We supply and look after reception equipment in hotels, office lobbies and exhibition halls. Our customers want a life-size wheeled humanoid robot that greets guests, talks, gestures with two arms, hands over a key card and lets people use a touch screen on its chest. Staff are busy, so it must work among strangers, children included, without a minder. Anyone must be able to stop it at once and push it away when it is dead. Our technicians service it on site with hand tools.

It works indoors on dry, hard floors, every day. We expect to take 100 a year. The maker is a small robot builder with its own model shop. It can't pay for steel moulds at this volume, and has no room for wet laminating.

| Need | Target or limit |
|---|---|
| Height | 1600 mm |
| Mass | 110 kg at most |
| Footprint at the floor | inside a 700 mm circle |
| Doorway, arms hanging | 850 mm clear |
| Floors | ramps of 5°, sills of 10 mm |
| Travel speed | 0.5 m/s or more |
| Supply and running time | 24 V; 5.5 h at 80 W on average |
| Push at 1.2 m height | 120 N without overturning |
| Stairs | stops before the edge, also down a 5° ramp |
| Hand | carries 0.3 kg; fingertips reach 1400 mm high |
| Visitors' loads, no damage | 100 N down on a shoulder or the head; a hand pulled 55 N forward or 32 N sideways |
| Pinching | 25 mm finger gaps (ISO 13854), or 140 N at most on a hand (ISO/TS 15066) |
| Screen centre | 1000 to 1250 mm high |
| Cost | parts €9,000 a robot; body tooling €15,000 in all |

## Design

I design for 90 kg, or 883 N. The hard cases are a 120 N push at 1.2 m (144 N·m), a 5° ramp (883 × sin 5° = 77 N) and strangers pulling on the arms.

## Decisions

**1. Standing firm on a small foot.** The base is 607 mm across its bumper. Running 5.5 h at 80 W takes 440 Wh. Two 12 V, 24 Ah lead-acid blocks hold 576 Wh and put 15.6 kg close to the floor. A lithium pack would be lighter, but I want that weight low, and it costs more. A roller at each end, 255 mm from the middle and 2.5 mm above the floor, catches a lean.

**2. Turning between the batteries.** Two 200 mm wheels on a 480 mm track turn the robot on the spot. Four 100 mm omni castors steady it. A swivelling castor of that size with 35 mm of trail sweeps an 85 mm radius. There is only 79 mm to the battery and 59 mm to the plate's edge.

**3. Keeping the drive wheels down.** At the foot of a 5° ramp the robot bridges the corner on its end rollers. That lifts it 255 × tan 2.5° − 2.5 = 8.6 mm at the axle, so rigid wheels would hang there. Each motor therefore sits on a sprung trailing arm with about 10 mm of travel each way. The spring gives 98 N, or 98 × 212/112 = 186 N at the tyre. The drive's own weight brings that to about 235 N. The pivot is only 35 mm high and 112 mm ahead of the axle, so braking takes 35/112 = 0.31 of its force off the tyres. A flat bar ties the arms together against a side push.

The motors give 7 N·m rated and 14 N·m peak each. That is 140 N and 280 N of thrust, against 77 N plus rolling drag on the ramp.

**4. Steel carries, skins only cover.** Four 25 × 25 × 2 mm tubes stand on an 8 mm deck, with two 4 mm webs that also carry the electronics. Load-bearing shells would need thick, accurate joints and would have to come apart for every repair. A 120 N push from the front, where the webs don't help, bends each tube between its end plates by 30 N × 423 mm = 12.7 N·m, about 10 MPa.

**5. Body shapes without steel moulds.** An injection mould for a base half would alone use up the tooling money, and laminating is ruled out. The twelve large covers are vacuum-formed ABS, split so that each lifts straight off its mould. Small or undercut shapes are printed: resin for the helmet and fine trim, nylon for upper arms, elbow covers and mounts, PETG for shoulder caps, gauntlets and hands. Most arm parts fit both sides, turned half round.

**6. Shoulders that give way.** With the arm level, 1.4 kg at 150 mm, 1.3 kg at 420 mm and 0.3 kg at 600 mm need about 9 N·m. The roll servo's 12 N·m would do, but its shaft is solid, and the cable would have to loop outside through 150° of travel. So a gearmotor sits 60 mm below a hollow shaft and turns it through a 3:1 gear pair, rated at 16 N·m. Its 11 N·m clutch slips at 33 N·m on the arm, or 60 N at the knuckles. The roll servo is held on both sides in a 4 mm S355 yoke. Its clutch slips at 8 N·m when lowering.

**7. An elbow that can point.** A fixed crosswise elbow would bend only forward. A swivel above it turns the forearm outward by up to 135°. The swivel's shaft runs in two 30 × 42 × 7 bearings, so its servo gives torque only. The elbow needs about 3 N·m of its 4 N·m. The price is an extra axis, and the controller must swivel to 90° before bending, or the forearm folds toward the body.

**8. A nod close above the collar.** The tilt axis lies 58 mm ahead of the neck. A 25° nod then drops the chin about 12 mm. On the neck's midline it would drop 36 mm, more than its 25 mm of height over the collar's top. A round hood fills the helmet's opening throughout the nod. The tilt servo's 4 N·m compares with about 2 N·m needed. A stepper and a 4:1 belt pan the head.

**9. Stopping and cables.** The stop button on the back opens two relays in series. The drives lose power and the brakes fall in until reset is pressed. A guest at the screen would have to walk round for it, so a second one, wired in series, sits in the skirt's notch in front, 745 mm high and within a child's reach. A held button lifts the wheel brakes from the blocks, so a robot that is switched off or run down can be pushed. With a dead block or blown fuse they stay on, and dragging it takes over 160 N, so the motors need a hand release. Arm cables run through the hollow shoulder and swivel shafts, with a loop at each joint. Leads climb the column through edged windows.

## Making

- Chassis, deck, webs, swing arms, trays, head yoke and most brackets: laser-cut S235, bent where needed. Shoulder yokes, elbow forks, swivel brackets and roll bar: S355. Face bracket: aluminium 5052.
- Column: sawn tube, welded in a jig.
- Links and housings: milled 6061. Bearing cartridges: turned 6061.
- Shafts and gears: C45, turned; the gears are hobbed.
- Covers: ABS formed, routed and painted; trim printed and painted.
- Bought: motors, servos, wheels, bearings, batteries, screen, computer, sensors and switches.

## Assembly and service

1. Pin the joined drives to the chassis; add springs, castors, battery trays, posts and deck.
2. Bolt on the column and lower the bonded leg shells over it, with the front stop button in them; its lead plugs in through the open waist.
3. Fit power board, batteries, rollers and scanner; close the base.
4. Fit shoulder and neck drives, electronics and screen.
5. Hang the arms, push their leads through the shafts, and add armour.
6. Close the torso, then build the head.

For the rear battery, the rear base shell, one roller and a strap come off. The front shell's deck screws lie under the rear shell, so for the front battery both shells come off, and the scanner, the front roller and a strap too. That is slow, but the block then slides straight out.

## Check against the brief

- Height: met, 1600 mm.
- Mass: met at the 90 kg design figure. Adding up the parts gives nearer 98 kg, still inside the limit; to be weighed.
- Footprint: met, 607 mm.
- Doorway: met, about 744 mm over the gauntlets.
- Ramps: met on thrust and wheel travel.
- Sills: to be tested. The chassis clears 10 mm by 2 mm. Backing over one needs an estimated 215 N, close to the tyres' grip. At friction 0.3 that is only about 130 N: stronger springs or larger castors must be worked out.
- Speed: met on the level, 0.63 m/s. Missed down ramps, where the stairs hold it to 0.3 m/s against the 0.5 m/s asked for. Is that quick enough for the buyer's ramps?
- Running time: to be tested; it uses 76% of the nominal charge. In 5.5 h lead-acid gives only about 85% of its 20 h charge, 490 Wh, and worn blocks 80% of this, 392 Wh against the 440 Wh needed. Larger blocks or an earlier change must be settled.
- Push: to be tested. With the centre of gravity estimated at 475 mm, the robot goes over the end roller at about 175 N. It already rocks onto that roller from about 60 N, the price of keeping half the weight on the drive wheels. From the side, where springs and roll bar share the load, the limit has still to be worked out.
- Stairs: to be tested. The brakes give 160 N, so from 0.63 m/s it stops in 0.11 m on the level and 0.21 m down the ramp, plus reaction time. It sees the edge about 0.36 m before the castors. On a slippery ramp (friction 0.3) it would need 0.34 m, or 0.43 m at 98 kg, which leaves nothing for reaction. So the controller, which feels the slope by its inertial sensor, holds it to 0.3 m/s down ramps. That cuts the longer distance to 0.43 × (0.3/0.63)² = 0.10 m and leaves 0.26 m, or 0.87 s, for reaction. How soon it slows at the top of a ramp is to be tested too. The rear sensors look straight down, so it may back at only 0.2 m/s.
- Hand: met for load and reach; 9 N·m of 16 N·m, fingertips to about 1540 mm. The fingers are fixed in a hook, so staff must hang or wedge the key card there first. Will the buyer's staff do that for every guest, or should we price a gripper and a card magazine?
- Visitors' loads: to be tested. Pulled forward, the shoulder slips at 60 N. Pulled outward, the shoulder slips first, at 8 N·m / 0.548 m = 15 N, and the arm swings out toward its 45° end stop; the elbow slips only from 32 N, onto a steel stop after 3°. For 100 N down, the strength of the shoulder cap's printed wall (100 N × 130 mm = 13 N·m) and of the head's rear stop, onto which the tilt clutch can slip, isn't shown and must be calculated.
- Pinching: the armpit (26 mm) and the elbow's crook (25 mm) meet it. The chin closes to 13 mm, but presses with about 102 N. Missed at the elbow cover's slot, which closes to 13 mm near the axis, where the force is higher. A rubber gaiter must close that slot through the whole bend, stiff enough to keep a child's finger out; its drag has to fit in the 1 N·m that the elbow can spare.
- Screen: met, 1120 mm.
- Cost: not costed; the parts and the forming moulds, the visor's included, must be priced against both limits before release. Lead-acid blocks, formed and printed covers, and shared arm parts serve it.

## Still open before release

The model that follows has no gaiter and no hand release yet. That holds up its release, and so do the sums and prices still missing above and the buyer's answers on the key card and the ramp speed.

design.py (build123d, millimetres) builds the pieces and their assembly, and ends with product, the parts list, where each made piece names the folder of its shop programs. Its other words: bodies: what moves as one, the first standing still; joins: how the copies of a body hold; joints: a tree, each at 0 in the pose drawn; flexible: thin and springy; stops: copies that meet at the end of a range; couples: gears, screws, belts and cables; rolls: how it runs on the floor; springs: their two ends; cables: drawn only; order: each copy with the way it comes from, and how far; show: about six seconds of the product at work; along: threaded on before the wire is fixed; yearly: how many are made in a year; spec: the ratings, loads, sizes and flows of such a product; drives: what moves each axis; tools: tool points with their payload; tolerances: datums, sizes and fits that matter, by piece. Part 1 of 4:

FILE: design.py
"""Wheeled humanoid reception robot. z up; it faces -y, and its left arm is at +x."""
import functools
import math
from bisect import bisect
from collections import defaultdict
from contextlib import contextmanager
from itertools import accumulate

from build123d import *


# ---------------------------------------------------------------- axes
HEIGHT = 1600
WHEEL_D, TRACK = 200, 480
SHOULDER_X, SHOULDER_Z = 262, 1230  # where pitch and roll cross
ELBOW_X, ELBOW_Z = 290, 948  # where swivel and elbow cross
TILT_Y, TILT_Z = -58, 1390  # low and far forward, so that the chin hardly drops in a nod
TILT_RANGE, ELBOW_RANGE, OVERRUN = (-15, 25), (0, 90), 3  # their steel stops stand so many degrees further

# ---------------------------------------------------------------- skin
# Rows: height, x from, x to, front, rear, fullness across, fullness in depth, dip at the front
SKINS = {
    "base": [(-40, -296, 296, -296, 296, 2, 2, 0), (110, -296, 296, -296, 296, 2, 2, 0), (240, -288, 288, -289, 287, 2, 2, 10),
             (345, -277, 277, -284, 274, 2, 2, 68), (366, -272, 272, -281, 268, 2, 2, 77), (382, -262, 262, -276, 257, 2, 2, 87),
             (404, -244, 244, -265, 238, 2.1, 2.05, 103), (414, -229, 229, -245, 221, 2.3, 2.1, 103), (428, -195, 195, -186, 184, 2.9, 2.2, 87),
             (452, -140, 140, -130, 130, 2.8, 2.2, 55), (476, -85, 85, -80, 80, 2.4, 2.1, 0)],
    "column": [(210, -197, 197, -187, 184, 3, 2.2, 0), (400, -194, 194, -184, 181, 3, 2.2, 0), (510, -185, 185, -176, 172, 3, 2.2, 0),
               (655, -185, 185, -169, 168, 3, 2.2, 0), (705, -177, 177, -165, 160, 2.9, 2.2, 0), (745, -165, 165, -160, 150, 2.8, 2.2, 0),
               (788, -149, 149, -151, 138, 2.8, 2.2, 0), (826, -129, 129, -134, 124, 2.8, 2.2, 0), (880, -97, 97, -104, 97, 2.8, 2.2, 0)],
    "torso": [(760, -131, 131, -136, 126, 2.8, 2.2, 0), (856, -131, 131, -137, 126, 2.8, 2.2, 0), (882, -138, 138, -157, 128, 3, 2.2, 0),
              (915, -154, 154, -171, 131, 3.6, 2.2, 0), (960, -176, 176, -171, 135, 5, 2.2, 0), (1025, -187, 187, -162, 139, 7, 2.3, 0),
              (1120, -188, 188, -152, 140, 7.5, 2.3, 0), (1215, -188, 188, -140, 133, 7.5, 2.3, 0), (1262, -186, 186, -125, 118, 7, 2.3, 0),
              (1292, -177, 177, -96, 96, 6, 2.3, 3), (1310, -152, 152, -68, 73, 4, 2.2, 7), (1322, -100, 100, -47, 56, 2.6, 2.1, 7),
              (1338, -30, 30, -18, 22, 2, 2, 0)],
    "helmet": [(1354, -54, 54, -88, 40, 3, 2.6, 0), (1362, -72, 72, -104, 66, 3.2, 2.6, 0), (1385, -87, 87, -111, 92, 3, 2.5, 0),
               (1420, -100, 100, -114, 112, 2.6, 2.3, 0), (1470, -106, 106, -116, 122, 2.4, 2.2, 0), (1512, -104, 104, -117, 120, 2.4, 2.2, 0),
               (1546, -96, 96, -105, 109, 2.3, 2.2, 0), (1571, -77, 77, -83, 88, 2.2, 2.1, 0), (1587, -47, 47, -52, 56, 2.1, 2, 0),
               (1593, -14, 14, -16, 16, 2, 2, 0)],
    "upper arm": [(988, 238, 332, -45, 45, 2.6, 2.6, 0), (1080, 221, 335, -52, 52, 2.6, 2.6, 0), (1165, 214, 330, -54, 54, 2.8, 2.8, 0),
                  (1200, 215, 319, -47, 47, 3.2, 3.2, 0), (1238, 215, 312, -45, 45, 3.5, 3.5, 0), (1262, 223, 301, -44, 44, 3.5, 3.5, 0),
                  (1274, 238, 286, -39, 39, 3.2, 3.2, 0), (1279, 252, 272, -26, 26, 2.6, 2.6, 0)],
    "forearm": [(660, 205, 372, -71, 71, 2.5, 2.5, 0), (745, 211, 367, -68, 68, 2.5, 2.5, 0), (860, 223, 356, -60, 60, 2.5, 2.5, 0),
                (945, 234, 344, -51, 51, 2.5, 2.5, 0)],
}
RING_STEP = {"base": 10, "column": 22, "torso": 16, "helmet": 14, "upper arm": 12, "forearm": 40}
SCOOP_HALF, SCOOP_Z, SCOOP_DEPTH = 62, (112, 286), (2.5, 7)  # shallow scoop in the base's front: degrees, heights, depth at middle and ends
SCOOP_LEDGE = 5  # it is so much deeper in its upper corners, under a crisp ledge
ABS_WALL, PRINT_WALL, GLUE = 3, 2, 0.2  # formed and printed shells, and the bond line under trim
SEAM = 0.8  # between the halves of a formed shell
STRIP_T, PAD_T = 4, 3.5  # what is bonded inside the shells

# base and legs
BASE_R, BASE_BOTTOM, BAND_H, BAND_T, BAND_ARC = 296, 19, 48, 3, 179.8
RIBBON_Z, BACKING_Z, RIBBON_T, RIBBON_LEAD = (19, 36), (52, 64), 4, 64  # ribbon switch and foam tape under the band, and the bearing of the switch's lead
BAND_R = BASE_R + GLUE + RIBBON_T + GLUE
SLOT_Z, SLOT_H, SLOT_HALF = 144, 26, 247  # scanner slot
SONAR_D, SONAR_L, FLOOR_SENSOR_D, FLOOR_SENSOR_L = 16, 16, 12, 20
# Sensors in each end of the slot: x, y, rise over its middle, bearing, degrees down. The floor sensor sees a drop 360 before the castors
SLOT_SENSORS = [("Ultrasonic sensor", 150, -234, 0, 0, 0), ("Floor sensor", 186, -206, 6, 0, 24), ("Ultrasonic sensor", 223, -174, 0, 52, 0)]
WAIST_Z, WAIST_GAP, SKIRT_Z = 826, 2.5, 733
NOTCH = [(-74, 715), (-27, 786, 12), (27, 786, 12), (74, 715)]  # in the skirt's front
NOTCH_LIP, LIP_W, LIP_T = [(-79, 718), (-30, 792, 18), (30, 792, 18), (79, 718)], 13, 5  # the raised lip round it
PLATE_T, PLATE_BEARING, PLATE_END = 5, 55, 96  # leg plates, the bearing that they face, and the plane of their rear edge
LEG_PLATE = [(-147, 343, 4), (-127, 560, 200), (-100, 640, 60), (20, 678, 400), (200, 690), (200, 430), (72, 430, 200), (-120, 349, 100)]
LEG_STRIP = [(150, 637), (70, 636, 400), (-80, 606, 66), (-107, 388, 8), (10, 446, 400), (132, 481)]
STRIP_W = 13
REAR_PLATE = [(-90, 710), (0, 590, 24), (90, 710)]  # cut from its top
REAR_PLATE_Y, REAR_PLATE_Z = 112, (430, 684)

# torso
TORSO_TOP = 1326
NECK_RELIEF_W, NECK_RELIEF_DEPTH = 48, 5  # under the collar, the chest's top edge stands back from the neck's shaft
SHIELD_EDGE = (-143, 856), (-48, 1322)  # the black shield ends on the plane through these (y, z)
SHIELD_T, RIM_T = 3, 5
RIM_OUT = [(166, 1345), (163, 1235, 900), (140, 917, 74), (0, 904, 500)]
RIM_IN = [(144, 1345), (141, 1235, 900), (116, 946, 54), (0, 935, 500)]
RIM_JOINT_Z, SHOULDER_PANEL_Z = 1060, 1266  # the rim is made in three lengths
SCREEN_Y, SCREEN_Z, SCREEN_LEAN = -142, 1120, 7
SCREEN_W, SCREEN_H, SCREEN_T, VESA = 236, 190, 22, 75
SCREEN_WINDOWS = [(-62, 74, 20, 6), (0, 72, 22, 4), (62, 74, 20, 6), (0, -70, 6, 6)]  # lamps, sensor and button in its border: x, height, width, depth
COLLAR_A, COLLAR_FRONT, COLLAR_REAR, COLLAR_T = 94, 112, 82, 7
BLEND = 3  # along the edges of the caps and the collar
COLLAR_TOP, COLLAR_SEAT = 1331, 1328.3  # flat beside the neck, a finger's gap under the nodding head
NECK_R, NECK_TOP, NECK_GAP = 48, 1341.5, 1.5
HOOD_R, HOOD_EDGE, HOOD_GAP = (33, 115), 24, 2.5  # the neck's hood is round about the tilt axis, in front and behind, and the helmet slides over it
HOOD_SCREWS, TILT_STOP_R, TILT_STOP_ANGLE = ((-6, 1394), (2, 1378)), 30, -9

# head
VISOR = [(0, 1493), (40, 1507, 60), (79, 1513, 5), (72, 1440, 300), (58, 1371, 14), (0, 1366)]  # half of its opening
VISOR_T, VISOR_FLAT = 2, -108.5  # the visor's middle is flat, and square to the camera's lenses
JAW = (-88, 1357), 0.15  # the helmet's underside rises to the rear: a point (y, z) on it, and its slope
POD_X, POD_RISE = 80, 3  # raised cheeks
CREST_X, CREST_W = 37, 12
EAR_Z, EAR_R, EAR_SEAT, EAR_X = 1470, 59, 98, 117
HELMET_SCREWS = [(0, 1586), (-88, 1394), (88, 1394)]

# arms
ARM_SPLIT = 262
CAP_SECTIONS = [(200, 85, 77, 1330, 50), (360, 80, 72, 1296, 44)]  # x, half depth at the hem and at the top, top, corner
CAP_OUTLINE = [(206, 1345), (206, 1166, 16), (347, 1202, 22), (357, 1345)]
CAP_WINDOW = [(229, 1345), (230, 1194, 5), (327, 1219, 12), (336, 1345)]
CAP_T, CAP_WALL = 5, 8  # the arch, and the wall across its inner end
ARM_PANEL = [(345, 1150), (264, 1128, 26), (268, 1018, 22), (345, 1014)]
GAUNTLET_PANEL = [(380, 896), (264, 862, 12), (264, 775, 8), (312, 750, 80), (380, 692)]
GAUNTLET_Z, ELBOW_PAD_T, ELBOW_PAD_X = (735, 864), 25, 273  # ends of the inner half; foam carries it on up, where it closes on the upper arm
GAUNTLET_OUTER = [(ARM_SPLIT, GAUNTLET_Z[1]), (ELBOW_PAD_X, GAUNTLET_Z[1]), (ELBOW_PAD_X, 906, 5), (380, 933), (380, 674), (345, 679, 60), (300, 708, 60), (ARM_SPLIT, GAUNTLET_Z[0])]
PANEL_T, CUFF_T, CUFF_Z = 1.4, 2.2, 1013
PIPS = {"upper arm": [(280, 1060), (280, 1100)], "forearm": [(280, 795), (280, 840)]}  # the panels snap on by these
BARREL_A, BARREL_C, BARREL_HALF = 43, 38, 40  # elbow cover: half width, half height, half length
FINGER = [(311, 682), (305, 641), (277, 617), (240, 616)]  # knuckle to tip
FINGER_PITCH, FINGER_T = 19, 17
THUMB = [(280, 26, 712), (266, 38, 682), (263, 41, 657), (266, 38, 630)]

# ---------------------------------------------------------------- inside
CHASSIS_Z, CHASSIS_R, PLATE = 12, 298, 6  # the plate passes a 10 mm sill, and its unbroken rim is the last support against a push
FLOOR = CHASSIS_Z + PLATE
AXLE_Z, WHEEL_W = WHEEL_D / 2, 45
DRIVE_X, DRIVE_RISE, DRIVE_PCD = 206, 15, 94  # 80 mm gearhead: its face, its centre above the shaft, its bolt circle
TYRE_GAP, WELL_Y, WELL_L = 6, 4, 156  # each tyre's well in the plate
CHEEK_GAP, CHEEK_T, CHEEK_HALF, CHEEK_FOOT, CHEEK_SCREWS, HUB_W = 41, 4, 18, 27, (19, 10), 40  # a pair of cheeks holds each pivot, castor and roller
PIVOT_X, PIVOT_Y, PIVOT_Z = DRIVE_X + 2.5, -112, 35  # the arms trail from low pivots, so braking takes only 0.31 of its force off the tyres
ROLL_BAR_HALF, ROLL_BAR_W, ROLL_BAR_T, ROLL_BAR_SCREWS = 197, 40, 4, (173, 190)  # ties the arms together: the tyres resist a push from the side, and it twists over an uneven floor
SPRING_X, SPRING_Y, SPRING_Z, SPRING_FITTED, SPRING_FREE, SPRING_OD, SPRING_WIRE = 182, 100, FLOOR + 27.5, 70, 110, 25, 2.5
SWING, SWING_GAP, DROOP_T, BUMP_T = 5, 19.2, 3, 6
CASTOR_X, CASTOR_Y, CASTOR_D, CASTOR_W, CASTOR_ROLLERS = 162, 176, 100, 38, (8, 18)  # omni wheels, which need no room to swivel: they take a 10 mm sill with 0.75 of their load
ROLLER_Y, ROLLER_D = 255, 65  # a roller at each end runs 2.5 above the floor, and catches the robot when it leans 2 degrees
BATTERY, BATTERY_Y, BATTERY_Z, BATTERY_POLES, BATTERY_SOCKET_X = (166, 125, 175), 120, FLOOR + 2, ((-60, 42), (60, 42)), 14
BATTERY_BACK, BATTERY_END, BATTERY_TOP = BATTERY_Y - BATTERY[1] / 2, BATTERY_Y + BATTERY[1] / 2, BATTERY_Z + BATTERY[2]
BATTERY_EARS, STRAP_X, STRAP_Z, STRAP_W = ((-101, 102), (101, 102)), 99, BATTERY_Z + 95, 30
PAD, BATTERY_PAD, BATTERY_LIP = 5.4, (100, 28, 8), 32  # the room for a foam pad at the top, the end and each side: blocks are sold to +-2
POST_X, POST_Y, POST_H = 118, 140, 250
DECK_Z, DECK_T, LOOM_HOLE, COMB_Y, COMB_SCREWS = FLOOR + POST_H, 8, (44, 60, 12), 110, 30
DECK_TOP = DECK_Z + DECK_T
DRIVER_X, HUB_X, DRIVER_HOLES = 58, 152, 84
BLOCK_BEARINGS, BLOCK_SCREWS, BLOCK_T, BASE_SCREW_Z = (-57, -28, 28, 57), ((-10.5, -284), (10.5, -284)), 7, 44
LUGS, LUG_T, TONGUE = ((-240, 32), (240, 32)), 10, 12  # the front shell rests on the deck there, and laps under the rear one
REAR_FLOOR_SENSORS, SENSOR_HOLE, SENSOR_SEAT = ((97, 262), (-97, 262)), 18, 5.5  # they look straight down, so it backs at 0.2 m/s only
SCANNER_Y, SCANNER_Z, SCANNER_PCD, SCANNER_FEET = -238, 112, 50, 65
TRAY_Y, TRAY_HOLES, DROP_Y, TRAY_WINDOW = 187, ((-89, 228), (89, 228)), 227, (148, 22, 8)
PANEL_Y, PANEL_Z, PANEL_PITCH, PANEL_SCREWS = 261, 302, 30, 50
BOARD_W, BOARD_H, BOARD_Z, STANDOFF = 190, 100, 336, 8
BOARD_HOLES = [(u, v) for u in (-90, -30, 30, 90) for v in (-45, 45)]
SOCKETS = {"battery": (-62, -36), "switch": (-30, -22), "charge": (-9, -36), "converter": (-54, 12), "controller": (-6, 34), "buttons": (23, 34), "front stop": (-42, 34), "left enable": (45, 34), "right enable": (58, 34),
           "left wheel": (14, -36), "left arm": (27, -36), "head": (40, -36), "right arm": (53, -36), "right wheel": (66, -36)}
FOOT_HOLES, RING_HOLES, RING_T = 160, (290, 130), 8
TUBE, TUBE_X, TUBE_Y, FRAME_TOP = 25, 62, 42, 1128
WEB_Y, WEB_W, WEB_T, WEB_Z = TUBE_Y + TUBE / 2, 208, 4, (860, 1266)
WEB_WINDOW, FRONT_WINDOW_Z, REAR_WINDOW_Z, BEAM_SLOT = (50, 22, 10), 1002, 975, (30, 16, 6)  # cable ways: width, height, corner
MOUNT_X, CHEST_MOUNTS, BACK_MOUNTS = 92, (945, 1252), (985, 1232)
HAT_HALF, HAT_HOLES, STOP_Y = 54, (60, 146), 116
BUTTONS = {"Reset button": (-50, 16, 28), "Emergency stop button": (0, 22, 52), "Push mode button": (50, 16, 28)}  # on the back: x, thread, well
FRONT_STOP_Y, FRONT_STOP_Z = -145, 745  # a second stop button, in the skirt's notch, where a child reaches it
UNIT_HOLES, COMPUTER_HOLES, FAN_HOLES = 66, (76, 122), 50
CONVERTER_AT, CONTROLLER_AT, COMPUTER_Z, SPEAKER_X, SPEAKER_Z, FAN_Z = (-38, 935), (38, 935), 1060, 38, 918, 1180
BEAM_Z, BEAM_T, BEAM_HOLES, SIDE_X, SIDE_HOLES, NECK_Z = FRAME_TOP + PLATE, 8, (60, 76), 142, (-34, 0, 34), 1280
MODULE, GEAR_TEETH, PINION_TEETH, BACKLASH = 1.5, 60, 20, 0.08
GEAR_CENTRES = MODULE * (GEAR_TEETH + PINION_TEETH) / 2
STOP_R, STOP_ANGLE = 36, 93  # screw heads that stop the shoulder 4 degrees past its range
PAN_STOP_R, PAN_STOP_ANGLE = 31.5, 79.5  # the same for the neck
MOTOR_PCD, CARTRIDGE_PCD, HUB_PCD = 35, 64, 44
SEAT, GEAR_SEAT, SHAFT_END = 3.9, 27, 61  # along a hollow shaft, from its plate's inner face
BELT_CENTRES, BELT_BEARING, PULLEY_TEETH, BELT_PITCH = 69, 25, (80, 20), 3
STEPPER_X, STEPPER_Y, NEMA17 = BELT_CENTRES * math.cos(math.radians(BELT_BEARING)), BELT_CENTRES * math.sin(math.radians(BELT_BEARING)), 31
YOKE_X, YOKE_HALF, YOKE_T = SIDE_X + SHAFT_END, 50, 4
CAP_HEEL, CAP_SCREW_Z, CAP_SCREWS, CAP_PLATE = 1274, 1301, (52, 20), (72, 34, 3)  # four screws clamp the cap's wall between the yoke and a tapped plate
CAP_SPOTS = [(i * CAP_SCREWS[0] / 2, CAP_SCREW_Z + j * CAP_SCREWS[1] / 2) for i in (-1, 1) for j in (-1, 1)]
FORK_HALF, FORK_T, FORK_RISE, PIN_PCD = 29, 3, 34, 25
# servos: case diameter and length, output diameter and length, screw size, circles of the output's and the rear's screws, locating pin
BIG, SMALL = (62, 60, 34, 14, 4, 24, 48, 3.5), (46, 40, 28, 7, 3, 22, 36, 2.5)
OUTPUT_PILOT, CASE_PILOT, PILOT_L = 14, 20, 2  # H7 for the spigots on both faces of a servo
LINK_T, IDLER_SEAT, IDLER_FLOAT, LEAD_IN = 8, 24, 0.5, 0.5  # H7 for a 6802 bearing, which floats between the link and the pin's shoulder
UPPER_Y, LOWER_Y = BIG[1] + BIG[3] - YOKE_HALF, SMALL[1] + SMALL[3] - FORK_HALF  # front faces of the links
UPPER_EDGES, UPPER_SCREWS = (270, 306), (1036, 1118)
SWIVEL_Z, SWIVEL_COLLAR, SWIVEL_L, SWIVEL_SPIGOT = ELBOW_Z + FORK_RISE, 10, 33, 15  # the swivel's shaft stands on the fork
HOUSING_Z, HOUSING_HALF, HOUSING_H, HOUSING_SCREWS, HOUSING_DOWELS, SWIVEL_STOP_R = SWIVEL_Z + SWIVEL_COLLAR, 29, 19, (44, 10), 29, 25
HOUSING_SEAT, HOUSING_WEB = (42, 7), 40  # H7 for a 6806 bearing in each end, and the bore between them
SWIVEL_TOP = SWIVEL_Z + SWIVEL_L + SMALL[1] + SMALL[3]
SWIVEL_T, SWIVEL_SCREWS, UPPER_TIES, LOWER_TIES = 4, (1081, 1099), ((-32, 1040), (0, 1118)), ((0, 775), (0, 855))
FINGER_GAP, GUARD_R = 13, 29.5  # left at each end of the elbow's slot; the link's hub fills the barrel behind it
ELBOW_STOP_R, ELBOW_STOP_D, EAR_ANGLE = 24, 5, 35  # two dowels in the forearm's link meet the fork's ears, so many degrees above the axis
LOWER_HALF, LOWER_SCREWS, HAND_SCREWS, LOWER_END = 15, (785, 850), (716, 729), 708
FACE_Y, FACE_TOP, FACE_BOSSES, FACE_SCREWS = -78, 1545, (45, 1529), 8
DISPLAY_Z, DISPLAY_HOLES, DISPLAY_PORT = 1438, (80, 36), 10
CAMERA, CAMERA_Z, CAMERA_HOLES, LENSES, GASKET_T = (90, 25, 25), 1478, 45, (-25, 0, 25), 5
USB_HUB, USB_Y, USB_HOLES, USB_PORTS = (76, 36, 12), -8, 36, (-27, -9, 9, 27)  # its sockets face the rear, where a hand reaches them with the helmet open
USB_A, USB_C, PLUG_WINDOW = (12.5, 5.1, 9), (8.4, 2.6, 6.5), (22, 14, 4)  # the sockets' openings; the windows pass a plug's body of 16 x 8
MIC_Y, MIC_Z, MIC_PORTS = -38, 1576, (30, 24)
PITCHES = {3: 0.5, 4: 0.7, 5: 0.8, 6: 1, 8: 1.25}
CLEAR = {3: 3.4, 4: 4.5, 5: 5.5, 6: 6.6, 8: 9}
SUNK = 2.24  # ISO 10642: the head, in thread diameters
X, Y, Z = Vector(1, 0, 0), Vector(0, 1, 0), Vector(0, 0, 1)
UP, DOWN = (Align.CENTER, Align.CENTER, Align.MIN), (Align.CENTER, Align.CENTER, Align.MAX)
CUT, KEEP = Mode.SUBTRACT, Mode.INTERSECT


# ---------------------------------------------------------------- modelling helpers
def sin(a):
    return math.sin(math.radians(a))


def cos(a):
    return math.cos(math.radians(a))


def ease(v, a, b):
    t = min(max((v - a) / (b - a), 0), 1)
    return t * t * (3 - 2 * t)


@functools.cache
def row_curve(name):
    """Distance along a skin's rows, and slopes for curves through them that never overshoot."""
    rows = SKINS[name]
    steps = [math.hypot(b[0] - a[0], max(abs(v - u) for u, v in zip(a[1:5], b[1:5]))) for a, b in zip(rows, rows[1:])]
    rates = [[(v - u) / h for u, v in zip(a, b)] for a, b, h in zip(rows, rows[1:], steps)]
    slopes = [rates[0], *([2 * p * q / (p + q) if p * q > 0 else 0 for p, q in zip(a, b)] for a, b in zip(rates, rates[1:])), rates[-1]]
    return [0, *accumulate(steps)], slopes


def skin_point(name, s, bearing):
    """The skin at distance s along its rows; bearing 0 is the front, 90 the left side."""
    rows, (run, slopes) = SKINS[name], row_curve(name)
    k = min(max(bisect(run, s) - 1, 0), len(rows) - 2)
    h = run[k + 1] - run[k]
    t = (s - run[k]) / h
    z, x0, x1, y0, y1, p, q, dip = [(1 + 2 * t) * (1 - t) ** 2 * a + t * (1 - t) ** 2 * h * m + t * t * (3 - 2 * t) * b + t * t * (t - 1) * h * n
                                     for a, b, m, n in zip(rows[k], rows[k + 1], slopes[k], slopes[k + 1])]
    u, v, r = sin(bearing), -cos(bearing), 1.2
    for _ in range(8):
        a, b = abs(r * u) ** p, abs(r * v) ** q
        r -= r * (a + b - 1) / (p * a + q * b)
    z -= dip * min(v, 0) ** 2
    if name == "base":
        off = abs((bearing + 180) % 360 - 180)
        top = SCOOP_Z[1] - 34 * (1 - ease(off, 0, SCOOP_HALF + 15))
        depth = SCOOP_DEPTH[0] + (SCOOP_DEPTH[1] - SCOOP_DEPTH[0]) * ease(off, 15, SCOOP_HALF - 5) + SCOOP_LEDGE * ease(off, 35, SCOOP_HALF - 5) * ease(z, 170, 245)
        r -= depth / x1 * ease(off, SCOOP_HALF + 2, SCOOP_HALF - 4) * ease(z, SCOOP_Z[0] - 2, SCOOP_Z[0] + 14) * ease(z, top + 6, top - 12)
    return Vector((x0 + x1) / 2 + r * u * (x1 - x0) / 2, r * v * (y1 if v > 0 else -y0), z)


@functools.cache
def skin_net(name):
    """Rings of points and outward normals, at even steps."""
    length = row_curve(name)[0][-1]
    count, around = round(length / RING_STEP[name]), {"base": 100, "torso": 64}.get(name, 36)
    net = []
    for s in (length * i / count for i in range(count + 1)):
        net.append([])
        for b in (180 + 360 * (j + 0.5) / around for j in range(around)):
            along = skin_point(name, min(s + 3, length), b) - skin_point(name, max(s - 3, 0), b)
            across = skin_point(name, s, b + 1) - skin_point(name, s, b - 1)
            net[-1].append((skin_point(name, s, b), across.cross(along).normalized()))
    return net


@functools.cache
def lofted(name, out=0):
    """The solid inside a skin, its surface moved outward by out."""
    net, wires = skin_net(name), []
    for ring in net:
        points = [p + n * out for p, n in ring]
        if ring is net[0] or ring is net[-1]:  # the end rings stay flat
            points = [Vector(p.X, p.Y, sum(q.Z for q in points) / len(points)) for p in points]
        wires.append(Wire([Edge.make_spline(points, periodic=True, parameters=list(range(len(points) + 1)))]))
    return Solid.make_loft(wires)


def frame(origin, axis=Z, x_dir=None):
    """A place with its own z along axis."""
    return Plane(origin, x_dir or (Y if abs(Vector(axis).X) > 0.9 else X if Vector(axis).X == 0 else Z.cross(Vector(axis))), axis).location


def circle_of(pcd, count=4, start=45):
    return [(pcd / 2 * cos(start + 360 * k / count), pcd / 2 * sin(start + 360 * k / count)) for k in range(count)]


def corners(dx, dy):
    return [(i * dx / 2, j * dy / 2) for i in (-1, 1) for j in (-1, 1)]


def both_sides(half):
    """A half outline and its mirror image about x = 0."""
    return [*half, *[(-p[0], *p[1:]) for p in reversed(half) if p[0]]]


def outline(points):
    """A face through corners (x, y) or (x, y, radius)."""
    at, bends = [Vector(*p[:2]) for p in points], []
    for k, p in enumerate(points):
        a, b = (at[k - 1] - at[k]).normalized(), (at[(k + 1) % len(at)] - at[k]).normalized()
        half, r = math.acos(max(-1, min(1, a.dot(b)))) / 2, p[2] if len(p) > 2 else 0
        bends.append((at[k] + a * r / math.tan(half), at[k] + (a + b).normalized() * r * (1 / math.sin(half) - 1), at[k] + b * r / math.tan(half)) if r else (at[k],) * 3)
    edges = []
    for (a, m, b), (c, _, _) in zip(bends, bends[1:] + bends[:1]):
        if (a - b).length > 1e-6:
            edges.append(Edge.make_three_point_arc(a, m, b))
        if (b - c).length > 1e-6:
            edges.append(Edge.make_line(b, c))
    face = Face(Wire(edges))
    return face if face.normal_at().Z > 0 else -face


def strip(points, width, radius=0):
    """A band of even width along a centre line; radius is the inside one at corners that have none of their own."""
    at, sides = [Vector(*p[:2]) for p in points], ([], [])
    for k, p in enumerate(at):
        a, b = (at[max(k, 1)] - at[max(k, 1) - 1]).normalized(), (at[min(k + 1, len(at) - 1)] - at[min(k + 1, len(at) - 1) - 1]).normalized()
        mitre, turn = Z.cross(a + b) / (1 + a.dot(b)), a.cross(b).Z
        r = points[k][2] if len(points[k]) > 2 else radius + width / 2
        for side, way in zip(sides, (1, -1)):
            q = p + mitre * way * width / 2
            side.append((q.X, q.Y, r - way * math.copysign(width / 2, turn) if abs(turn) > 1e-9 else 0))
    return outline(sides[0] + sides[1][::-1])


def prism(face, plane=Plane.XZ, start=-500, end=500):
    return Solid.extrude(plane.offset(start) * face, plane.z_dir * (end - start))


def block(x0, x1, y0, y1, z0, z1):
    return Solid.make_box(abs(x1 - x0), abs(y1 - y0), abs(z1 - z0), Plane((min(x0, x1), min(y0, y1), min(z0, z1))))


def rod(d, start, end):
    way = Vector(end) - Vector(start)
    return Solid.make_cylinder(d / 2, way.length, Plane(start, z_dir=way))


def turned(profile):
    """A solid of revolution about z through (diameter, z)."""
    return Solid.revolve(Plane.XZ * outline([(p[0] / 2, *p[1:]) for p in profile]), 360, Axis.Z)


def blind(d, depth):
    """A blind tapped hole below z = 0: the thread, then the tap drill and its point."""
    core, end = round(d - PITCHES[d], 1), depth + 3 * PITCHES[d]
    return turned([(0, 0), (d, 0), (d, -depth), (core, -depth), (core, -end), (0, -end - core * 0.3)])


def dowel_hole(d, depth):
    """A blind reamed hole below z = 0, with the drill's point."""
    core = round(d - 0.2, 1)
    return turned([(0, 0), (d, 0), (d, -depth), (core, -depth), (core, -depth - 0.5), (0, -depth - 0.5 - core * 0.3)])


def holes(d, points, plane=Plane.XY, start=-400, end=400):
    """Cuts holes square to the plane in the piece that is being built."""
    add([rod(d, plane.from_local_coords((*p, start)), plane.from_local_coords((*p, end))) for p in points], mode=CUT)


def taps(d, depth, points, plane):
    """Cuts blind tapped holes into the face that lies on the plane."""
    add([plane.location * Pos(*p) * blind(d, depth) for p in points], mode=CUT)


def sunk_holes(d, points):
    """Cuts holes for screws whose heads lie flush in the underside."""
    holes(CLEAR[d], points)
    add([Pos(*p) * turned([(0, 0), (SUNK * d, 0), (0, SUNK * d / 2)]) for p in points], mode=CUT)


def layer(skin, inner, outer, region, place=Location()):
    """What lies between two offsets of a skin, inside a region."""
    with BuildPart() as part:
        add(place * lofted(skin, outer))
        add(region, mode=KEEP)
        add(place * lofted(skin, inner), mode=CUT)
    return part.part


def mirrored(piece):
    with BuildPart() as part:
        add(piece)
        mirror(about=Plane.YZ, mode=Mode.REPLACE)
    return part.part


def rounded(w, h, r, x=0, y=0):
    return outline([(x + i * w / 2, y + j * h / 2, r) for i, j in ((-1, -1), (1, -1), (1, 1), (-1, 1))])


def disc(d, x=0, y=0):
    return Pos(x, y) * Face(Wire.make_circle(d / 2))


def section_of(skin, z, out):
    """An upright skin's outline at a height, as a chain of arcs."""
    s = z - SKINS[skin][0][0]
    points = [skin_point(skin, s, b * 360 / 48) for b in range(48)]
    points = [Vector(p.X, p.Y) + Vector((b - a).Y, (a - b).X).normalized() * out for a, p, b in zip(points[-1:] + points, points, points[1:] + points[:1])]
    return Face(Wire([Edge.make_three_point_arc(points[k], points[k + 1], points[(k + 2) % 48]) for k in range(0, 48, 2)]))


# ---------------------------------------------------------------- formed shells
FRONT, REAR = -1, 1
SHIELD_LEAN = math.degrees(math.atan2(SHIELD_EDGE[1][0] - SHIELD_EDGE[0][0], SHIELD_EDGE[1][1] - SHIELD_EDGE[0][1]))
SHIELD_AT = Pos(0, *SHIELD_EDGE[0]) * Rot(-SHIELD_LEAN, 0, 0)
SCREEN_AT = frame((0, SCREEN_Y, SCREEN_Z), (0, -cos(SCREEN_LEAN), sin(SCREEN_LEAN)))
BLOCK_FACE, BASE_HOLE, BAND_HOLE = BASE_R - ABS_WALL - 0.05, 5.5, 10
TRIM = GLUE + SHIELD_T + GLUE  # what lies on the shield starts here


def half_space(side, z0, z1):
    return block(-400, 400, side * SEAM / 2, side * 400, z0, z1)


def on_rim(side, bearing, z):
    out = Vector(-side * sin(bearing), side * cos(bearing))
    return frame(out * BASE_R + Z * z, out)


def base_screws(side):  # their heads lie sunk in the black band
    return [on_rim(side, b, BASE_SCREW_Z) for b in BLOCK_BEARINGS]


def base_holes(side):
    return [*base_screws(side), on_rim(side, RIBBON_LEAD, sum(RIBBON_Z) / 2)]


def base_shell(side, window):
    with BuildPart() as part:
        add(layer("base", -ABS_WALL, 0, half_space(side, BASE_BOTTOM, 600)))
        extrude(Pos(0, 0, 280) * column_opening(), 300, dir=Z, mode=CUT)
        add(prism(window), mode=CUT)
        add([place * rod(BASE_HOLE, -8 * Z, 8 * Z) for place in base_holes(side)], mode=CUT)
    return part.part


def column_opening():
    return section_of("column", 330, 1.5)


def scanner_slot():
    return rounded(2 * SLOT_HALF, SLOT_H, 8, y=SLOT_Z)


def socket_window():
    return rounded(2 * PANEL_SCREWS + 12, 40, 8, y=PANEL_Z)


def make_base_front():
    return base_shell(FRONT, scanner_slot())


def make_base_rear():
    return base_shell(REAR, socket_window())


def make_column_front():
    with BuildPart() as part:
        add(layer("column", -ABS_WALL, 0, half_space(FRONT, DECK_TOP + 1, WAIST_Z)))
        holes(BUTTONS["Emergency stop button"][2], [(0, FRONT_STOP_Z)], Plane.XZ)
    return part.part


def make_column_rear():
    return layer("column", -ABS_WALL, 0, half_space(REAR, DECK_TOP + 1, WAIST_Z))


def leg_outlines(hand):
    """The leg plate and the slot through which the black column shows, seen along its bearing."""
    flip = lambda points: [(hand * p[0], *p[1:]) for p in points]
    with BuildSketch() as slot:
        add(strip(flip(LEG_STRIP), STRIP_W))
        for end in flip((LEG_STRIP[0], LEG_STRIP[-1])):
            with Locations(end):
                Circle(STRIP_W / 2)
    return outline(flip(LEG_PLATE)), slot.face()


def leg_plate(hand):
    edge, slot = leg_outlines(hand)
    with BuildPart() as part:
        add(layer("column", GLUE, GLUE + PLATE_T, prism(edge, start=PLATE_END), Rot(0, 0, -hand * PLATE_BEARING)))
        add(prism(slot), mode=CUT)
    return part.part


def make_left_leg_plate():
    return leg_plate(1)


def make_right_leg_plate():
    return leg_plate(-1)


def make_rear_leg_plate():
    return layer("column", GLUE, GLUE + PLATE_T, block(-300, 300, REAR_PLATE_Y, 300, *REAR_PLATE_Z) - prism(outline(REAR_PLATE)))


def make_skirt_front():
    with BuildPart() as part:
        add(layer("column", GLUE, GLUE + PLATE_T, half_space(FRONT, SKIRT_Z, WAIST_Z)))
        add(prism(outline(NOTCH)), mode=CUT)
    return part.part


def make_skirt_rear():
    return layer("column", GLUE, GLUE + PLATE_T, half_space(REAR, SKIRT_Z, WAIST_Z))


def shoulder_opening():
    return disc(60, 0, SHOULDER_Z)


def torso_shell(side, windows):
    with BuildPart() as part:
        add(layer("torso", -ABS_WALL, 0, half_space(side, WAIST_Z + WAIST_GAP, TORSO_TOP)))
        add(prism(shoulder_opening(), Plane.YZ), mode=CUT)
        add([prism(w) for w in windows], mode=CUT)
    return part.part


def chest_window():
    return rounded(SCREEN_W + 14, SCREEN_H + 18, 8, y=SCREEN_Z)


def neck_relief():
    return rounded(NECK_RELIEF_W, 2 * NECK_RELIEF_DEPTH, 4, y=TORSO_TOP)


def mount_holes(heights):  # they locate the mounts, and lie under the shield in front
    return [disc(12, i * MOUNT_X, z) for i in (-1, 1) for z in heights]


def back_windows():  # screw holes, buttons, vents and speaker slots
    return [*mount_holes(BACK_MOUNTS), *[disc(well, x, BACK_MOUNTS[1]) for x, d, well in BUTTONS.values()],
            *[rounded(100, 7, 3.5, 0, FAN_Z - 14 * k) for k in range(4)],
            *[rounded(48, 7, 3.5, i * SPEAKER_X, SPEAKER_Z + 14 * k) for i in (-1, 1) for k in (-1, 0, 1)]]


def make_chest_shell():
    return torso_shell(FRONT, [chest_window(), neck_relief(), *mount_holes(CHEST_MOUNTS)])


def make_back_shell():
    return torso_shell(REAR, back_windows())


def shield_window():
    return rounded(228, 192, 6, y=(SHIELD_AT.inverse() * Pos(0, SCREEN_Y - 12, SCREEN_Z)).position.Z)


def make_chest_shield():
    with BuildPart() as part:
        add(layer("torso", GLUE, GLUE + SHIELD_T, block(-400, 400, -400, 0, -20, 600), SHIELD_AT.inverse()))
        add(prism(shield_window()), mode=CUT)
    return part.part


def visor_solid(out):
    """What lies behind the visor's outer face, moved outward by out."""
    return lofted("helmet", out - PRINT_WALL - GLUE) & block(-150, 150, VISOR_FLAT - out, 200, 1300, 1700)


def make_visor():  # a smoked grade that passes the camera's infrared, 85% at 850 nm, and a third of the light
    with BuildPart() as part:
        add(visor_solid(0))
        add(block(-150, 150, -200, -68, VISOR[-1][1] - 3, VISOR[2][1] + 4), mode=KEEP)
        add(visor_solid(-VISOR_T), mode=CUT)
    return part.part


# ---------------------------------------------------------------- printed trim on base and torso
def make_shell_block():  # stands on the chassis: it takes a screw of the base shell, and leads a bump into the plate
    rise = BASE_SCREW_Z - FLOOR
    with BuildPart() as part:
        add(prism(outline(both_sides([(15.5, -300), (15.5, -278, 4), (7, -267, 3)])), Plane.XY, 0, BLOCK_T))
        add(prism(outline([(-300, 0), (-268, 0), (-268, BLOCK_T), (-280, rise + 7, 3), (-300, rise + 7)]), Plane.YZ, -6, 6))
        Cylinder(BLOCK_FACE, 200, mode=KEEP)
        holes(CLEAR[4], BLOCK_SCREWS)
        holes(5, [(0, rise)], Plane.XZ, BLOCK_FACE - 10)  # for an M4 insert
    return part.part


def make_sensor_bush():  # holds a rear floor sensor 22 above the floor, behind the plate's underside
    return lathed([(SENSOR_HOLE - 0.2, 1 - PLATE), (SENSOR_HOLE - 0.2, 0), (SENSOR_HOLE + 4, 0), (SENSOR_HOLE + 4, 3), (SENSOR_HOLE, 5), (SENSOR_HOLE, FLOOR_SENSOR_L)],
                  [(FLOOR_SENSOR_D + 2.4, 1 - PLATE), (FLOOR_SENSOR_D + 2.4, SENSOR_SEAT), (FLOOR_SENSOR_D + 0.2, SENSOR_SEAT), (FLOOR_SENSOR_D + 0.2, FLOOR_SENSOR_L)])


def make_skirt_lip():
    seat = GLUE + PLATE_T + GLUE
    return layer("column", seat, seat + LIP_T, prism(strip(NOTCH_LIP, LIP_W), start=0) & half_space(FRONT, SKIRT_Z, WAIST_Z))


def make_left_base_strip():  # bonded along the front shell's seam: its tongue lines the rear shell up, and its lug is screwed to the deck
    inner, (x, y) = -ABS_WALL - GLUE, LUGS[1]
    with BuildPart() as part:
        add(prism(outline([(x - 12, y + 12, 8), (x - 12, 0, 8), (x + 10, -16), (300, -16), (300, TONGUE), (x + 32, TONGUE), (x + 12, y + 12, 8)]), Plane.XY, DECK_TOP, DECK_TOP + LUG_T))
        add(prism(outline([(x, DECK_TOP + LUG_T), (300, DECK_TOP + LUG_T), (300, DECK_TOP + 80)]), Plane.XZ, -2, 2))
        add(lofted("base", inner - 1), mode=KEEP)
        add(layer("base", inner - STRIP_T, inner, block(206, 400, -16, TONGUE, 110, 430)))
        holes(CLEAR[4] + 0.5, [(x, y)], start=DECK_TOP, end=DECK_TOP + LUG_T)
    return part.part


def make_right_base_strip():
    return mirrored(make_left_base_strip())


PANEL_SPOTS = [(i * PANEL_SCREWS, PANEL_Z) for i in (-1, 1)]


def make_panel_bezel():  # bonded behind the rear shell's window, and screwed to the tray
    with BuildPart() as part:
        add(prism(rounded(2 * PANEL_SCREWS + 26, 54, 12, y=PANEL_Z), Plane.XZ, -300, -PANEL_Y - 1))
        add(lofted("base", -ABS_WALL - GLUE), mode=KEEP)
        add(prism(socket_window(), Plane.XZ, -300, -PANEL_Y - 4), mode=CUT)
        add(prism(rounded(2 * PANEL_PITCH + 26, 26, 12, y=PANEL_Z)), mode=CUT)
        holes(CLEAR[4] + 0.5, PANEL_SPOTS, Plane.XZ)
    return part.part


def make_loom_comb():  # holds the leads up against the deck, clear of batteries and steel edges
    with BuildPart() as part:
        extrude(Plane.XZ * outline(both_sides([(103, -15, 4), (103, 0), (99, 0), (99, -11.5, 2), (COMB_SCREWS + 5, -11.5, 2), (COMB_SCREWS + 5, 0), (COMB_SCREWS - 5, 0), (COMB_SCREWS - 5, -11.5, 2)])), 6, both=True)
        holes(CLEAR[4], [(-COMB_SCREWS, 0), (COMB_SCREWS, 0)])
    return part.part


def slot_sensors(hand):
    """Name, diameter, length and place of each sensor in one end of the slot."""
    return [(name, *((SONAR_D, SONAR_L) if name == "Ultrasonic sensor" else (FLOOR_SENSOR_D, FLOOR_SENSOR_L)),
             frame((hand * x, y, SLOT_Z + rise), (hand * sin(b) * cos(down), -cos(b) * cos(down), -sin(down)))) for name, x, y, rise, b, down in SLOT_SENSORS]


def make_left_slot_liner():
    """Backs the slot in black and holds three sensors; the scanner looks through its open middle."""
    with BuildPart() as part:
        add([place * rod(d + 6, -12 * Z, 30 * Z) for name, d, length, place in slot_sensors(1)])
        add(lofted("base", -ABS_WALL - GLUE - 1), mode=KEEP)
        add(layer("base", -ABS_WALL - GLUE - 5, -ABS_WALL - GLUE, block(0, SLOT_HALF + 4, -400, -100, SLOT_Z - 19, SLOT_Z + 19)))
        add(prism(rounded(270, 16, 4, y=SLOT_Z)), mode=CUT)
        add([place * turned([(0, -13), (d + 0.2, -13), (d + 0.2, 0), (d + 2.4, 0), (d + 2.4, 40), (0, 40)]) for name, d, length, place in slot_sensors(1)], mode=CUT)
    return part.part


def make_right_slot_liner():
    return mirrored(make_left_slot_liner())


def half_hoop(radius, thickness, z0, z1, arc):
    with BuildPart() as part:
        with BuildSketch(Plane.YZ.rotated((0, 0, -arc / 2))):
            with Locations((-radius, z0)):
                Rectangle(thickness, z1 - z0, align=(Align.MAX, Align.MIN))
        revolve(axis=Axis.Z, revolution_arc=arc)
    return part.part


def make_bumper_band():
    with BuildPart() as part:
        add(half_hoop(BAND_R, BAND_T, BASE_BOTTOM - 1, BASE_BOTTOM - 1 + BAND_H, BAND_ARC))
        add([place * rod(BAND_HOLE, -8 * Z, 12 * Z) for place in base_screws(FRONT)], mode=CUT)
    return part.part


@functools.cache
def rim_band():
    with BuildSketch() as band:
        add(outline(both_sides(RIM_OUT)))
        add(outline(both_sides(RIM_IN)), mode=CUT)
    return band.face()


def make_rim_bow():
    return layer("torso", TRIM, TRIM + RIM_T, prism(rim_band(), start=60) & block(-200, 200, -300, 0, 880, RIM_JOINT_Z))


def make_left_rim_strap():
    return layer("torso", TRIM, TRIM + RIM_T, prism(rim_band(), start=SEAM / 2) & block(0, 200, -300, 0, RIM_JOINT_Z + 0.2, 1400))


def make_right_rim_strap():
    return mirrored(make_left_rim_strap())


def make_left_shoulder_panel():
    """Carries the shield's black over the shoulder."""
    with BuildPart() as region:
        add(block(72, 250, -200, -SEAM / 2, SHOULDER_PANEL_Z, 1400) & (SHIELD_AT * block(0, 400, 0.3, 200, 0, 600)))
        with BuildSketch(Plane.XY.offset(SHOULDER_PANEL_Z)):  # it ends under the collar's edge
            Ellipse(COLLAR_A - 5, COLLAR_FRONT - 5)
        extrude(amount=150, mode=CUT)
    return layer("torso", GLUE, GLUE + SHIELD_T, region.part)


def make_right_shoulder_panel():
    return mirrored(make_left_shoulder_panel())


def collar(side, depth, seat):
    with BuildPart() as part:
        with BuildSketch(Plane.XY.offset(1260)):
            Ellipse(COLLAR_A, depth)
        extrude(amount=78)
        add(lofted("torso", TRIM + COLLAR_T), mode=KEEP)
        fillet(part.faces().filter_by(GeomType.BSPLINE).sort_by(SortBy.AREA)[-1].outer_wire().edges(), BLEND)
        add(block(-200, 200, -200, 200, COLLAR_TOP, 1400), mode=CUT)
        add(rod(2 * NECK_R, (0, 0, 1300), (0, 0, NECK_TOP)))
        add(half_space(side, 1260, 1400), mode=KEEP)
        add(lofted("torso", seat) & block(-200, 200, -200, 200, 1250, COLLAR_SEAT), mode=CUT)
        holes(2 * (NECK_R - PRINT_WALL), [(0, 0)], start=1260, end=1400)
    return part.part


def make_collar_front():
    return collar(FRONT, COLLAR_FRONT, TRIM)


def make_collar_rear():
    return collar(REAR, COLLAR_REAR, GLUE)


def make_screen_bezel():
    with BuildPart() as part:
        add(SCREEN_AT * prism(rounded(SCREEN_W + 6, SCREEN_H + 10, 6), Plane.XY, 1.5, 30))
        add(lofted("torso", 0), mode=KEEP)
        with BuildSketch(Plane(SCREEN_AT)):
            RectangleRounded(214, 168, 2)
        with BuildSketch(Plane(SCREEN_AT).offset(14)):
            RectangleRounded(232, 198, 6)
        loft(mode=CUT)
    return part.part


def make_left_torso_strip():  # bonded along the chest's seam; the back shell closes over its tongue
    return layer("torso", -ABS_WALL - GLUE - STRIP_T, -ABS_WALL - GLUE, block(100, 400, -14, TONGUE, 850, 1140))


def make_right_torso_strip():
    return mirrored(make_left_torso_strip())


def shell_mount(side, z, buttons=()):  # a pad bonded inside the shell, with two collars in its holes and two posts that reach the frame
    foot, inner = side * (WEB_Y + WEB_T), -ABS_WALL - GLUE
    with BuildPart() as part:
        add(block(-MOUNT_X - 14, MOUNT_X + 14, side * 70, side * 250, z - 13, z + 13))
        add(lofted("torso", inner - PAD_T), mode=CUT)
        add([rod(14, (i * MOUNT_X, foot, z), (i * MOUNT_X, side * 250, z)) for i in (-1, 1)])
        for x, d, well in buttons:
            add(rod(well + 6, (x, STOP_Y - 3, z), (x, 250, z)))
        add(lofted("torso", inner), mode=KEEP)
        add([rod(11.7, (i * MOUNT_X, side * 80, z), (i * MOUNT_X, side * 250, z)) & lofted("torso", -0.3) for i in (-1, 1)])
        if side == REAR:  # the screws go down the posts
            add([rod(9, (i * MOUNT_X, foot + 4, z), (i * MOUNT_X, 260, z)) for i in (-1, 1)], mode=CUT)
        holes(CLEAR[4] if side == REAR else 5, [(i * MOUNT_X, z) for i in (-1, 1)], Plane.XZ)
        for x, d, well in buttons:
            add(rod(well, (x, STOP_Y, z), (x, 260, z)), mode=CUT)
            holes(d + 0.3, [(x, z)], Plane.XZ)  # IEC 60947-5-1 panel holes
    return part.part


def make_lower_chest_mount():
    return shell_mount(FRONT, CHEST_MOUNTS[0])


def make_upper_chest_mount():
    return shell_mount(FRONT, CHEST_MOUNTS[1])


def make_lower_back_mount():
    return shell_mount(REAR, BACK_MOUNTS[0])


def make_upper_back_mount():
    return shell_mount(REAR, BACK_MOUNTS[1], BUTTONS.values())


def make_front_stop_mount():  # a cup bonded behind the column's window, with a flat floor for the button
    inner, (x, d, well) = -ABS_WALL - GLUE, BUTTONS["Emergency stop button"]
    with BuildPart() as part:
        add(rod(well + 18, (0, -100, FRONT_STOP_Z), (0, -250, FRONT_STOP_Z)))
        add(lofted("column", inner - PAD_T), mode=CUT)
        add(rod(well + 6, (0, FRONT_STOP_Y + 3, FRONT_STOP_Z), (0, -250, FRONT_STOP_Z)))
        add(lofted("column", inner), mode=KEEP)
        add(rod(well, (0, FRONT_STOP_Y, FRONT_STOP_Z), (0, -260, FRONT_STOP_Z)), mode=CUT)
        holes(d + 0.3, [(0, FRONT_STOP_Z)], Plane.XZ)
    return part.part


# ---------------------------------------------------------------- helmet
MIC_SPOTS = [(x, MIC_Y + y) for x, y in corners(*MIC_PORTS)]
TILT_STOP = TILT_STOP_R * cos(TILT_STOP_ANGLE), TILT_STOP_R * sin(TILT_STOP_ANGLE)  # from the axis
BOSS_SPOTS = [(i * FACE_BOSSES[0], FACE_BOSSES[1]) for i in (-1, 1)]


def under_jaw(rise=0):
    (y, z), slope = JAW
    return prism(outline([(-200, 1300), (200, 1300), *[(v, z + rise + slope * (v - y)) for v in (200, -200)]]), Plane.YZ)


def hood_solid(out):
    """A drum about the tilt axis, cut back to a small one in front; its faces are moved outward by out."""
    (front, rear), half = (r + out for r in HOOD_R), NECK_R + out
    with BuildPart() as part:
        add(TILT_AT * turned([(0, -half), (2 * rear, -half, HOOD_EDGE + out), (2 * rear, half, HOOD_EDGE + out), (0, half)]))
        add(prism(outline([(TILT_Y - front, TILT_Z - front, front), (TILT_Y + 4, TILT_Z - front), (64, NECK_TOP + NECK_GAP - out), (64, 1460), (TILT_Y - front, 1460)]), Plane.YZ), mode=KEEP)
    return part.part


def make_neck_hood():
    """Turns with the head and fills the helmet's opening over the whole nod, so that no finger gets in."""
    foot, cheek = NECK_TOP + NECK_GAP, FORK_HALF + FORK_T
    posts = lambda d, start: [rod(d, (i * start, y, z), (i * 60, y, z)) for i in (-1, 1) for y, z in HOOD_SCREWS]
    with BuildPart() as part:
        add([hood_solid(0), rod(2 * NECK_R - 0.4, (0, 0, foot), (0, 0, TILT_Z - 25))])
        add(hood_solid(-PRINT_WALL).cut(*posts(10.5, cheek)), mode=CUT)
        holes(2 * (NECK_R - PRINT_WALL) - 0.4, [(0, 0)], start=foot, end=TILT_Z - 25)
        add(prism(outline([(-100, 1374), (70, 1451), (70, 1470), (-100, 1470)]), Plane.YZ), mode=CUT)
        holes(36, [(TILT_Y, TILT_Z)], Plane.YZ)  # the idler pin, the servo's screws and the stop screw go in here
        holes(12, [(TILT_Y + TILT_STOP[0], TILT_Z + TILT_STOP[1])], Plane.YZ, 0, 60)
        add(posts(6.5, cheek + 3), mode=CUT)
        holes(CLEAR[3], HOOD_SCREWS, Plane.YZ)
    return part.part


def crest(x):
    """A ridge over the crown."""
    with BuildPart() as part:
        with BuildSketch(Plane.YZ.offset(x)):
            add(outline([(-88, 1555), (-74, 1586, 14), (-25, HEIGHT + 1, 120), (35, HEIGHT - 1, 120), (78, 1574, 40), (96, 1540)]))
        extrude(amount=CREST_W / 2, both=True)
        fillet([e for e in part.edges() if e.center().Z > 1552 and e.bounding_box().size.X < 1], 3.5)
    return part.part

@functools.cache
def helmet():
    beyond = lambda x: [block(i * x, i * 200, -200, 200, 1300, 1700) for i in (-1, 1)]
    with BuildPart() as room:
        add(lofted("helmet", -PRINT_WALL))
        add([lofted("helmet", POD_RISE - PRINT_WALL) & b for b in beyond(POD_X + PRINT_WALL)])
        add([under_jaw(PRINT_WALL), block(-60, 60, -200, VISOR_FLAT - GLUE, 1300, VISOR[2][1] + 4)], mode=CUT)  # the brow seats the visor's flat
        add([rod(2 * EAR_R + 5, (i * (EAR_SEAT - PRINT_WALL), 0, EAR_Z), (i * 150, 0, EAR_Z)) for i in (-1, 1)], mode=CUT)
        add([rod(11, (x, -14, z), (x, 90, z)) for x, z in HELMET_SCREWS], mode=CUT)
        add([rod(12, (i * FACE_BOSSES[0], FACE_Y, FACE_BOSSES[1]), (i * FACE_BOSSES[0], -150, FACE_BOSSES[1])) for i in (-1, 1)], mode=CUT)
        add([block(-22, 22, MIC_Y - 20, MIC_Y + 20, MIC_Z, MIC_Z + PRINT_WALL), *[rod(7, (*p, MIC_Z), (*p, HEIGHT)) for p in MIC_SPOTS]], mode=CUT)  # a duct for each microphone
        for x in (-FACE_BOSSES[0], FACE_BOSSES[0]):  # ribs brace the bosses, and bear on the face bracket when the head is patted
            add(prism(outline([(-150, FACE_BOSSES[1]), (FACE_Y - 1, FACE_BOSSES[1]), (FACE_Y - 1, FACE_TOP + 2.5), (-1, FACE_TOP + 2.5), (-1, 1620), (-150, 1620)]), Plane.YZ, x - 1.5, x + 1.5), mode=CUT)
    with BuildPart() as brow:
        with BuildSketch(Plane.YZ):
            add(outline([(-98, 1528), (-114, 1541), (-103, 1566), (-70, 1580), (-70, 1550)]))
        extrude(amount=17, both=True)
        fillet([e for e in brow.edges() if e.center().Z > 1532 and e.center().Y < -75], 6)
    with BuildPart() as part:
        add(lofted("helmet", 0))
        add([lofted("helmet", POD_RISE) & b for b in beyond(POD_X)])
        add([crest(-CREST_X), crest(CREST_X), brow.part])
        add(room.part, mode=CUT)
        add(under_jaw(), mode=CUT)
        add([rod(2 * EAR_R + 0.6, (i * EAR_SEAT, 0, EAR_Z), (i * 150, 0, EAR_Z)) for i in (-1, 1)], mode=CUT)
        holes(2 * EAR_R - 22, [(0, EAR_Z)], Plane.YZ)
        add(hood_solid(HOOD_GAP), mode=CUT)
    return part.part


def make_helmet_front():
    with BuildPart() as part:
        add(helmet())
        split(bisect_by=Plane.XZ, keep=Keep.TOP)
        add(prism(outline(both_sides(VISOR)), start=74), mode=CUT)
        holes(4.1, HELMET_SCREWS, Plane.XZ, 0, 5)  # brass inserts are bonded in, since resin takes no tapping screws
        holes(CLEAR[3], HELMET_SCREWS, Plane.XZ, 0, 8)
        holes(2.5, MIC_SPOTS, start=MIC_Z, end=HEIGHT)  # over the microphones
        holes(5.1, BOSS_SPOTS, Plane.XZ, -FACE_Y, 6 - FACE_Y)
        holes(CLEAR[4], BOSS_SPOTS, Plane.XZ, -FACE_Y, 9 - FACE_Y)
    return part.part


def make_helmet_rear():
    with BuildPart() as part:
        add(helmet())
        split(bisect_by=Plane.XZ, keep=Keep.BOTTOM)
        holes(CLEAR[3], HELMET_SCREWS, Plane.XZ)
        holes(7, HELMET_SCREWS, Plane.XZ, -200, -4)
    return part.part


def make_ear_disc():
    top = EAR_X - EAR_SEAT
    with BuildPart() as part:
        with BuildSketch(Plane.XZ):
            add(outline([(EAR_R, 0), (EAR_R, 5), (47, top - 5), (44, top - 7), (42, top, 1), (26, top, 1), (23, top - 9), (0, top - 9),
                         (0, top - 11), (24.5, top - 11), (27.5, top - 2), (40, top - 2), (42.5, top - 10), (47, top - 8), (EAR_R - 9, 6), (EAR_R - 9, 0)]))
        revolve(axis=Axis.Z)
    return part.part


# ---------------------------------------------------------------- arm armour, drawn for the left arm; the right one is the same, turned half round
def cap_solid(out):
    return Solid.make_loft([(Plane.YZ.offset(x) * outline(both_sides([(hem + out, 1150), (half + out, top + out, r + out)]))).outer_wire() for x, hem, half, top, r in CAP_SECTIONS], ruled=True)


def cap_window(inset):
    (x0, z0), (x1, z1, r1), (x2, z2, r2), (x3, z3) = CAP_WINDOW
    return prism(outline([(x0 + inset, z0), (x1 + inset, z1 + inset, r1), (x2 - inset, z2 + inset, r2), (x3 - inset, z3)]))


def make_shoulder_cap():
    with BuildPart() as part:
        add(cap_solid(0))
        add(prism(outline(CAP_OUTLINE)), mode=KEEP)
        fillet([e for f in part.faces() if abs(f.normal_at().Y) < 0.001 and (f.center().Z < 1280) for e in f.edges() if e.bounding_box().size.Y < 100 or e.center().Z > 1280], BLEND)
        add(cap_solid(-CAP_T) - block(YOKE_X + YOKE_T, YOKE_X + YOKE_T + CAP_WALL, -99, 99, CAP_HEEL, 1400), mode=CUT)
        add(cap_window(0) - cap_solid(-3.3), mode=CUT)
        add(cap_window(6), mode=CUT)
        holes(CLEAR[4], CAP_SPOTS, Plane.YZ, 200, YOKE_X + YOKE_T + CAP_WALL)
    return part.part


def make_cap_inset():
    with BuildPart() as part:
        add(cap_solid(-1.4))
        add(cap_window(0.4), mode=KEEP)
        add(cap_solid(-3.1), mode=CUT)
    return part.part


def arm_half(skin, side, region, edge, y, seats, ties, decks=()):
    """One half of an arm shell. The outer half seats on the link's edge, and two ties draw the inner half to it; the panel hides all four wells."""
    wells = [(ARM_SPLIT, *tie) for tie in ties] + [(edge, y, z) for z in seats if side > 0]
    with BuildPart() as part:
        add(lofted(skin, 0))
        add(region, mode=KEEP)
        add(lofted(skin, -PRINT_WALL).cut(*[rod(11.5 if side > 0 else 8, Vector(w) - X * side * (w[0] == ARM_SPLIT), Vector(w) + X * side * 150) for w in wells], *decks), mode=CUT)
        if side > 0:
            add([rod(8.2, Vector(w) + X * 3, Vector(w) + X * 150) for w in wells], mode=CUT)
            add([rod(3.9 if w[0] == ARM_SPLIT else CLEAR[4], Vector(w) - X, Vector(w) + X * 4) for w in wells], mode=CUT)
            holes(4.4, PIPS[skin], Plane.XZ)
        else:
            holes(2.8, ties, Plane.YZ, ARM_SPLIT - 14, ARM_SPLIT)
    return part.part


def arm_panel(skin, edge):
    """It springs over the shell, where four pips drop into holes; a fingernail lifts it off for the screws."""
    with BuildPart() as part:
        add(layer(skin, 0.15, 0.15 + PANEL_T, prism(outline(edge))))
        add([layer(skin, -0.7, 0.8, prism(disc(4, *pip))) for pip in PIPS[skin]])
    return part.part


def upper_arm(side):
    with BuildPart() as part:
        add(arm_half("upper arm", side, block(ARM_SPLIT, ARM_SPLIT + side * 150, -99, 99, 900, 1300), UPPER_EDGES[1], UPPER_Y + LINK_T / 2, UPPER_SCREWS, UPPER_TIES,
                     [block(150, 400, -99, 99, 980, SKINS["upper arm"][0][0] + PRINT_WALL)]))
        holes(BIG[2] + 3, [(SHOULDER_X, SHOULDER_Z)], Plane.XZ)
        add([prism(disc(2 * SWIVEL_STOP_R + 9, ELBOW_X), Plane.XY, 980, 995), block(ARM_SPLIT, ELBOW_X, -18, 18, 980, 995)], mode=CUT)  # it slides on round the swivel's shaft
        if side < 0:  # the cable comes in here over the whole roll
            add(prism(rounded(14, 54, 7, y=SHOULDER_Z + 17), Plane.YZ, 200, 240), mode=CUT)
        else:
            add(layer("upper arm", -1, CUFF_T, block(ARM_PANEL[2][0], 400, -99, 99, SKINS["upper arm"][0][0] + 0.5, CUFF_Z)))
    return part.part


def make_upper_arm_outer():
    return upper_arm(1)


def make_upper_arm_inner():
    return upper_arm(-1)


def make_upper_arm_panel():
    return arm_panel("upper arm", ARM_PANEL)
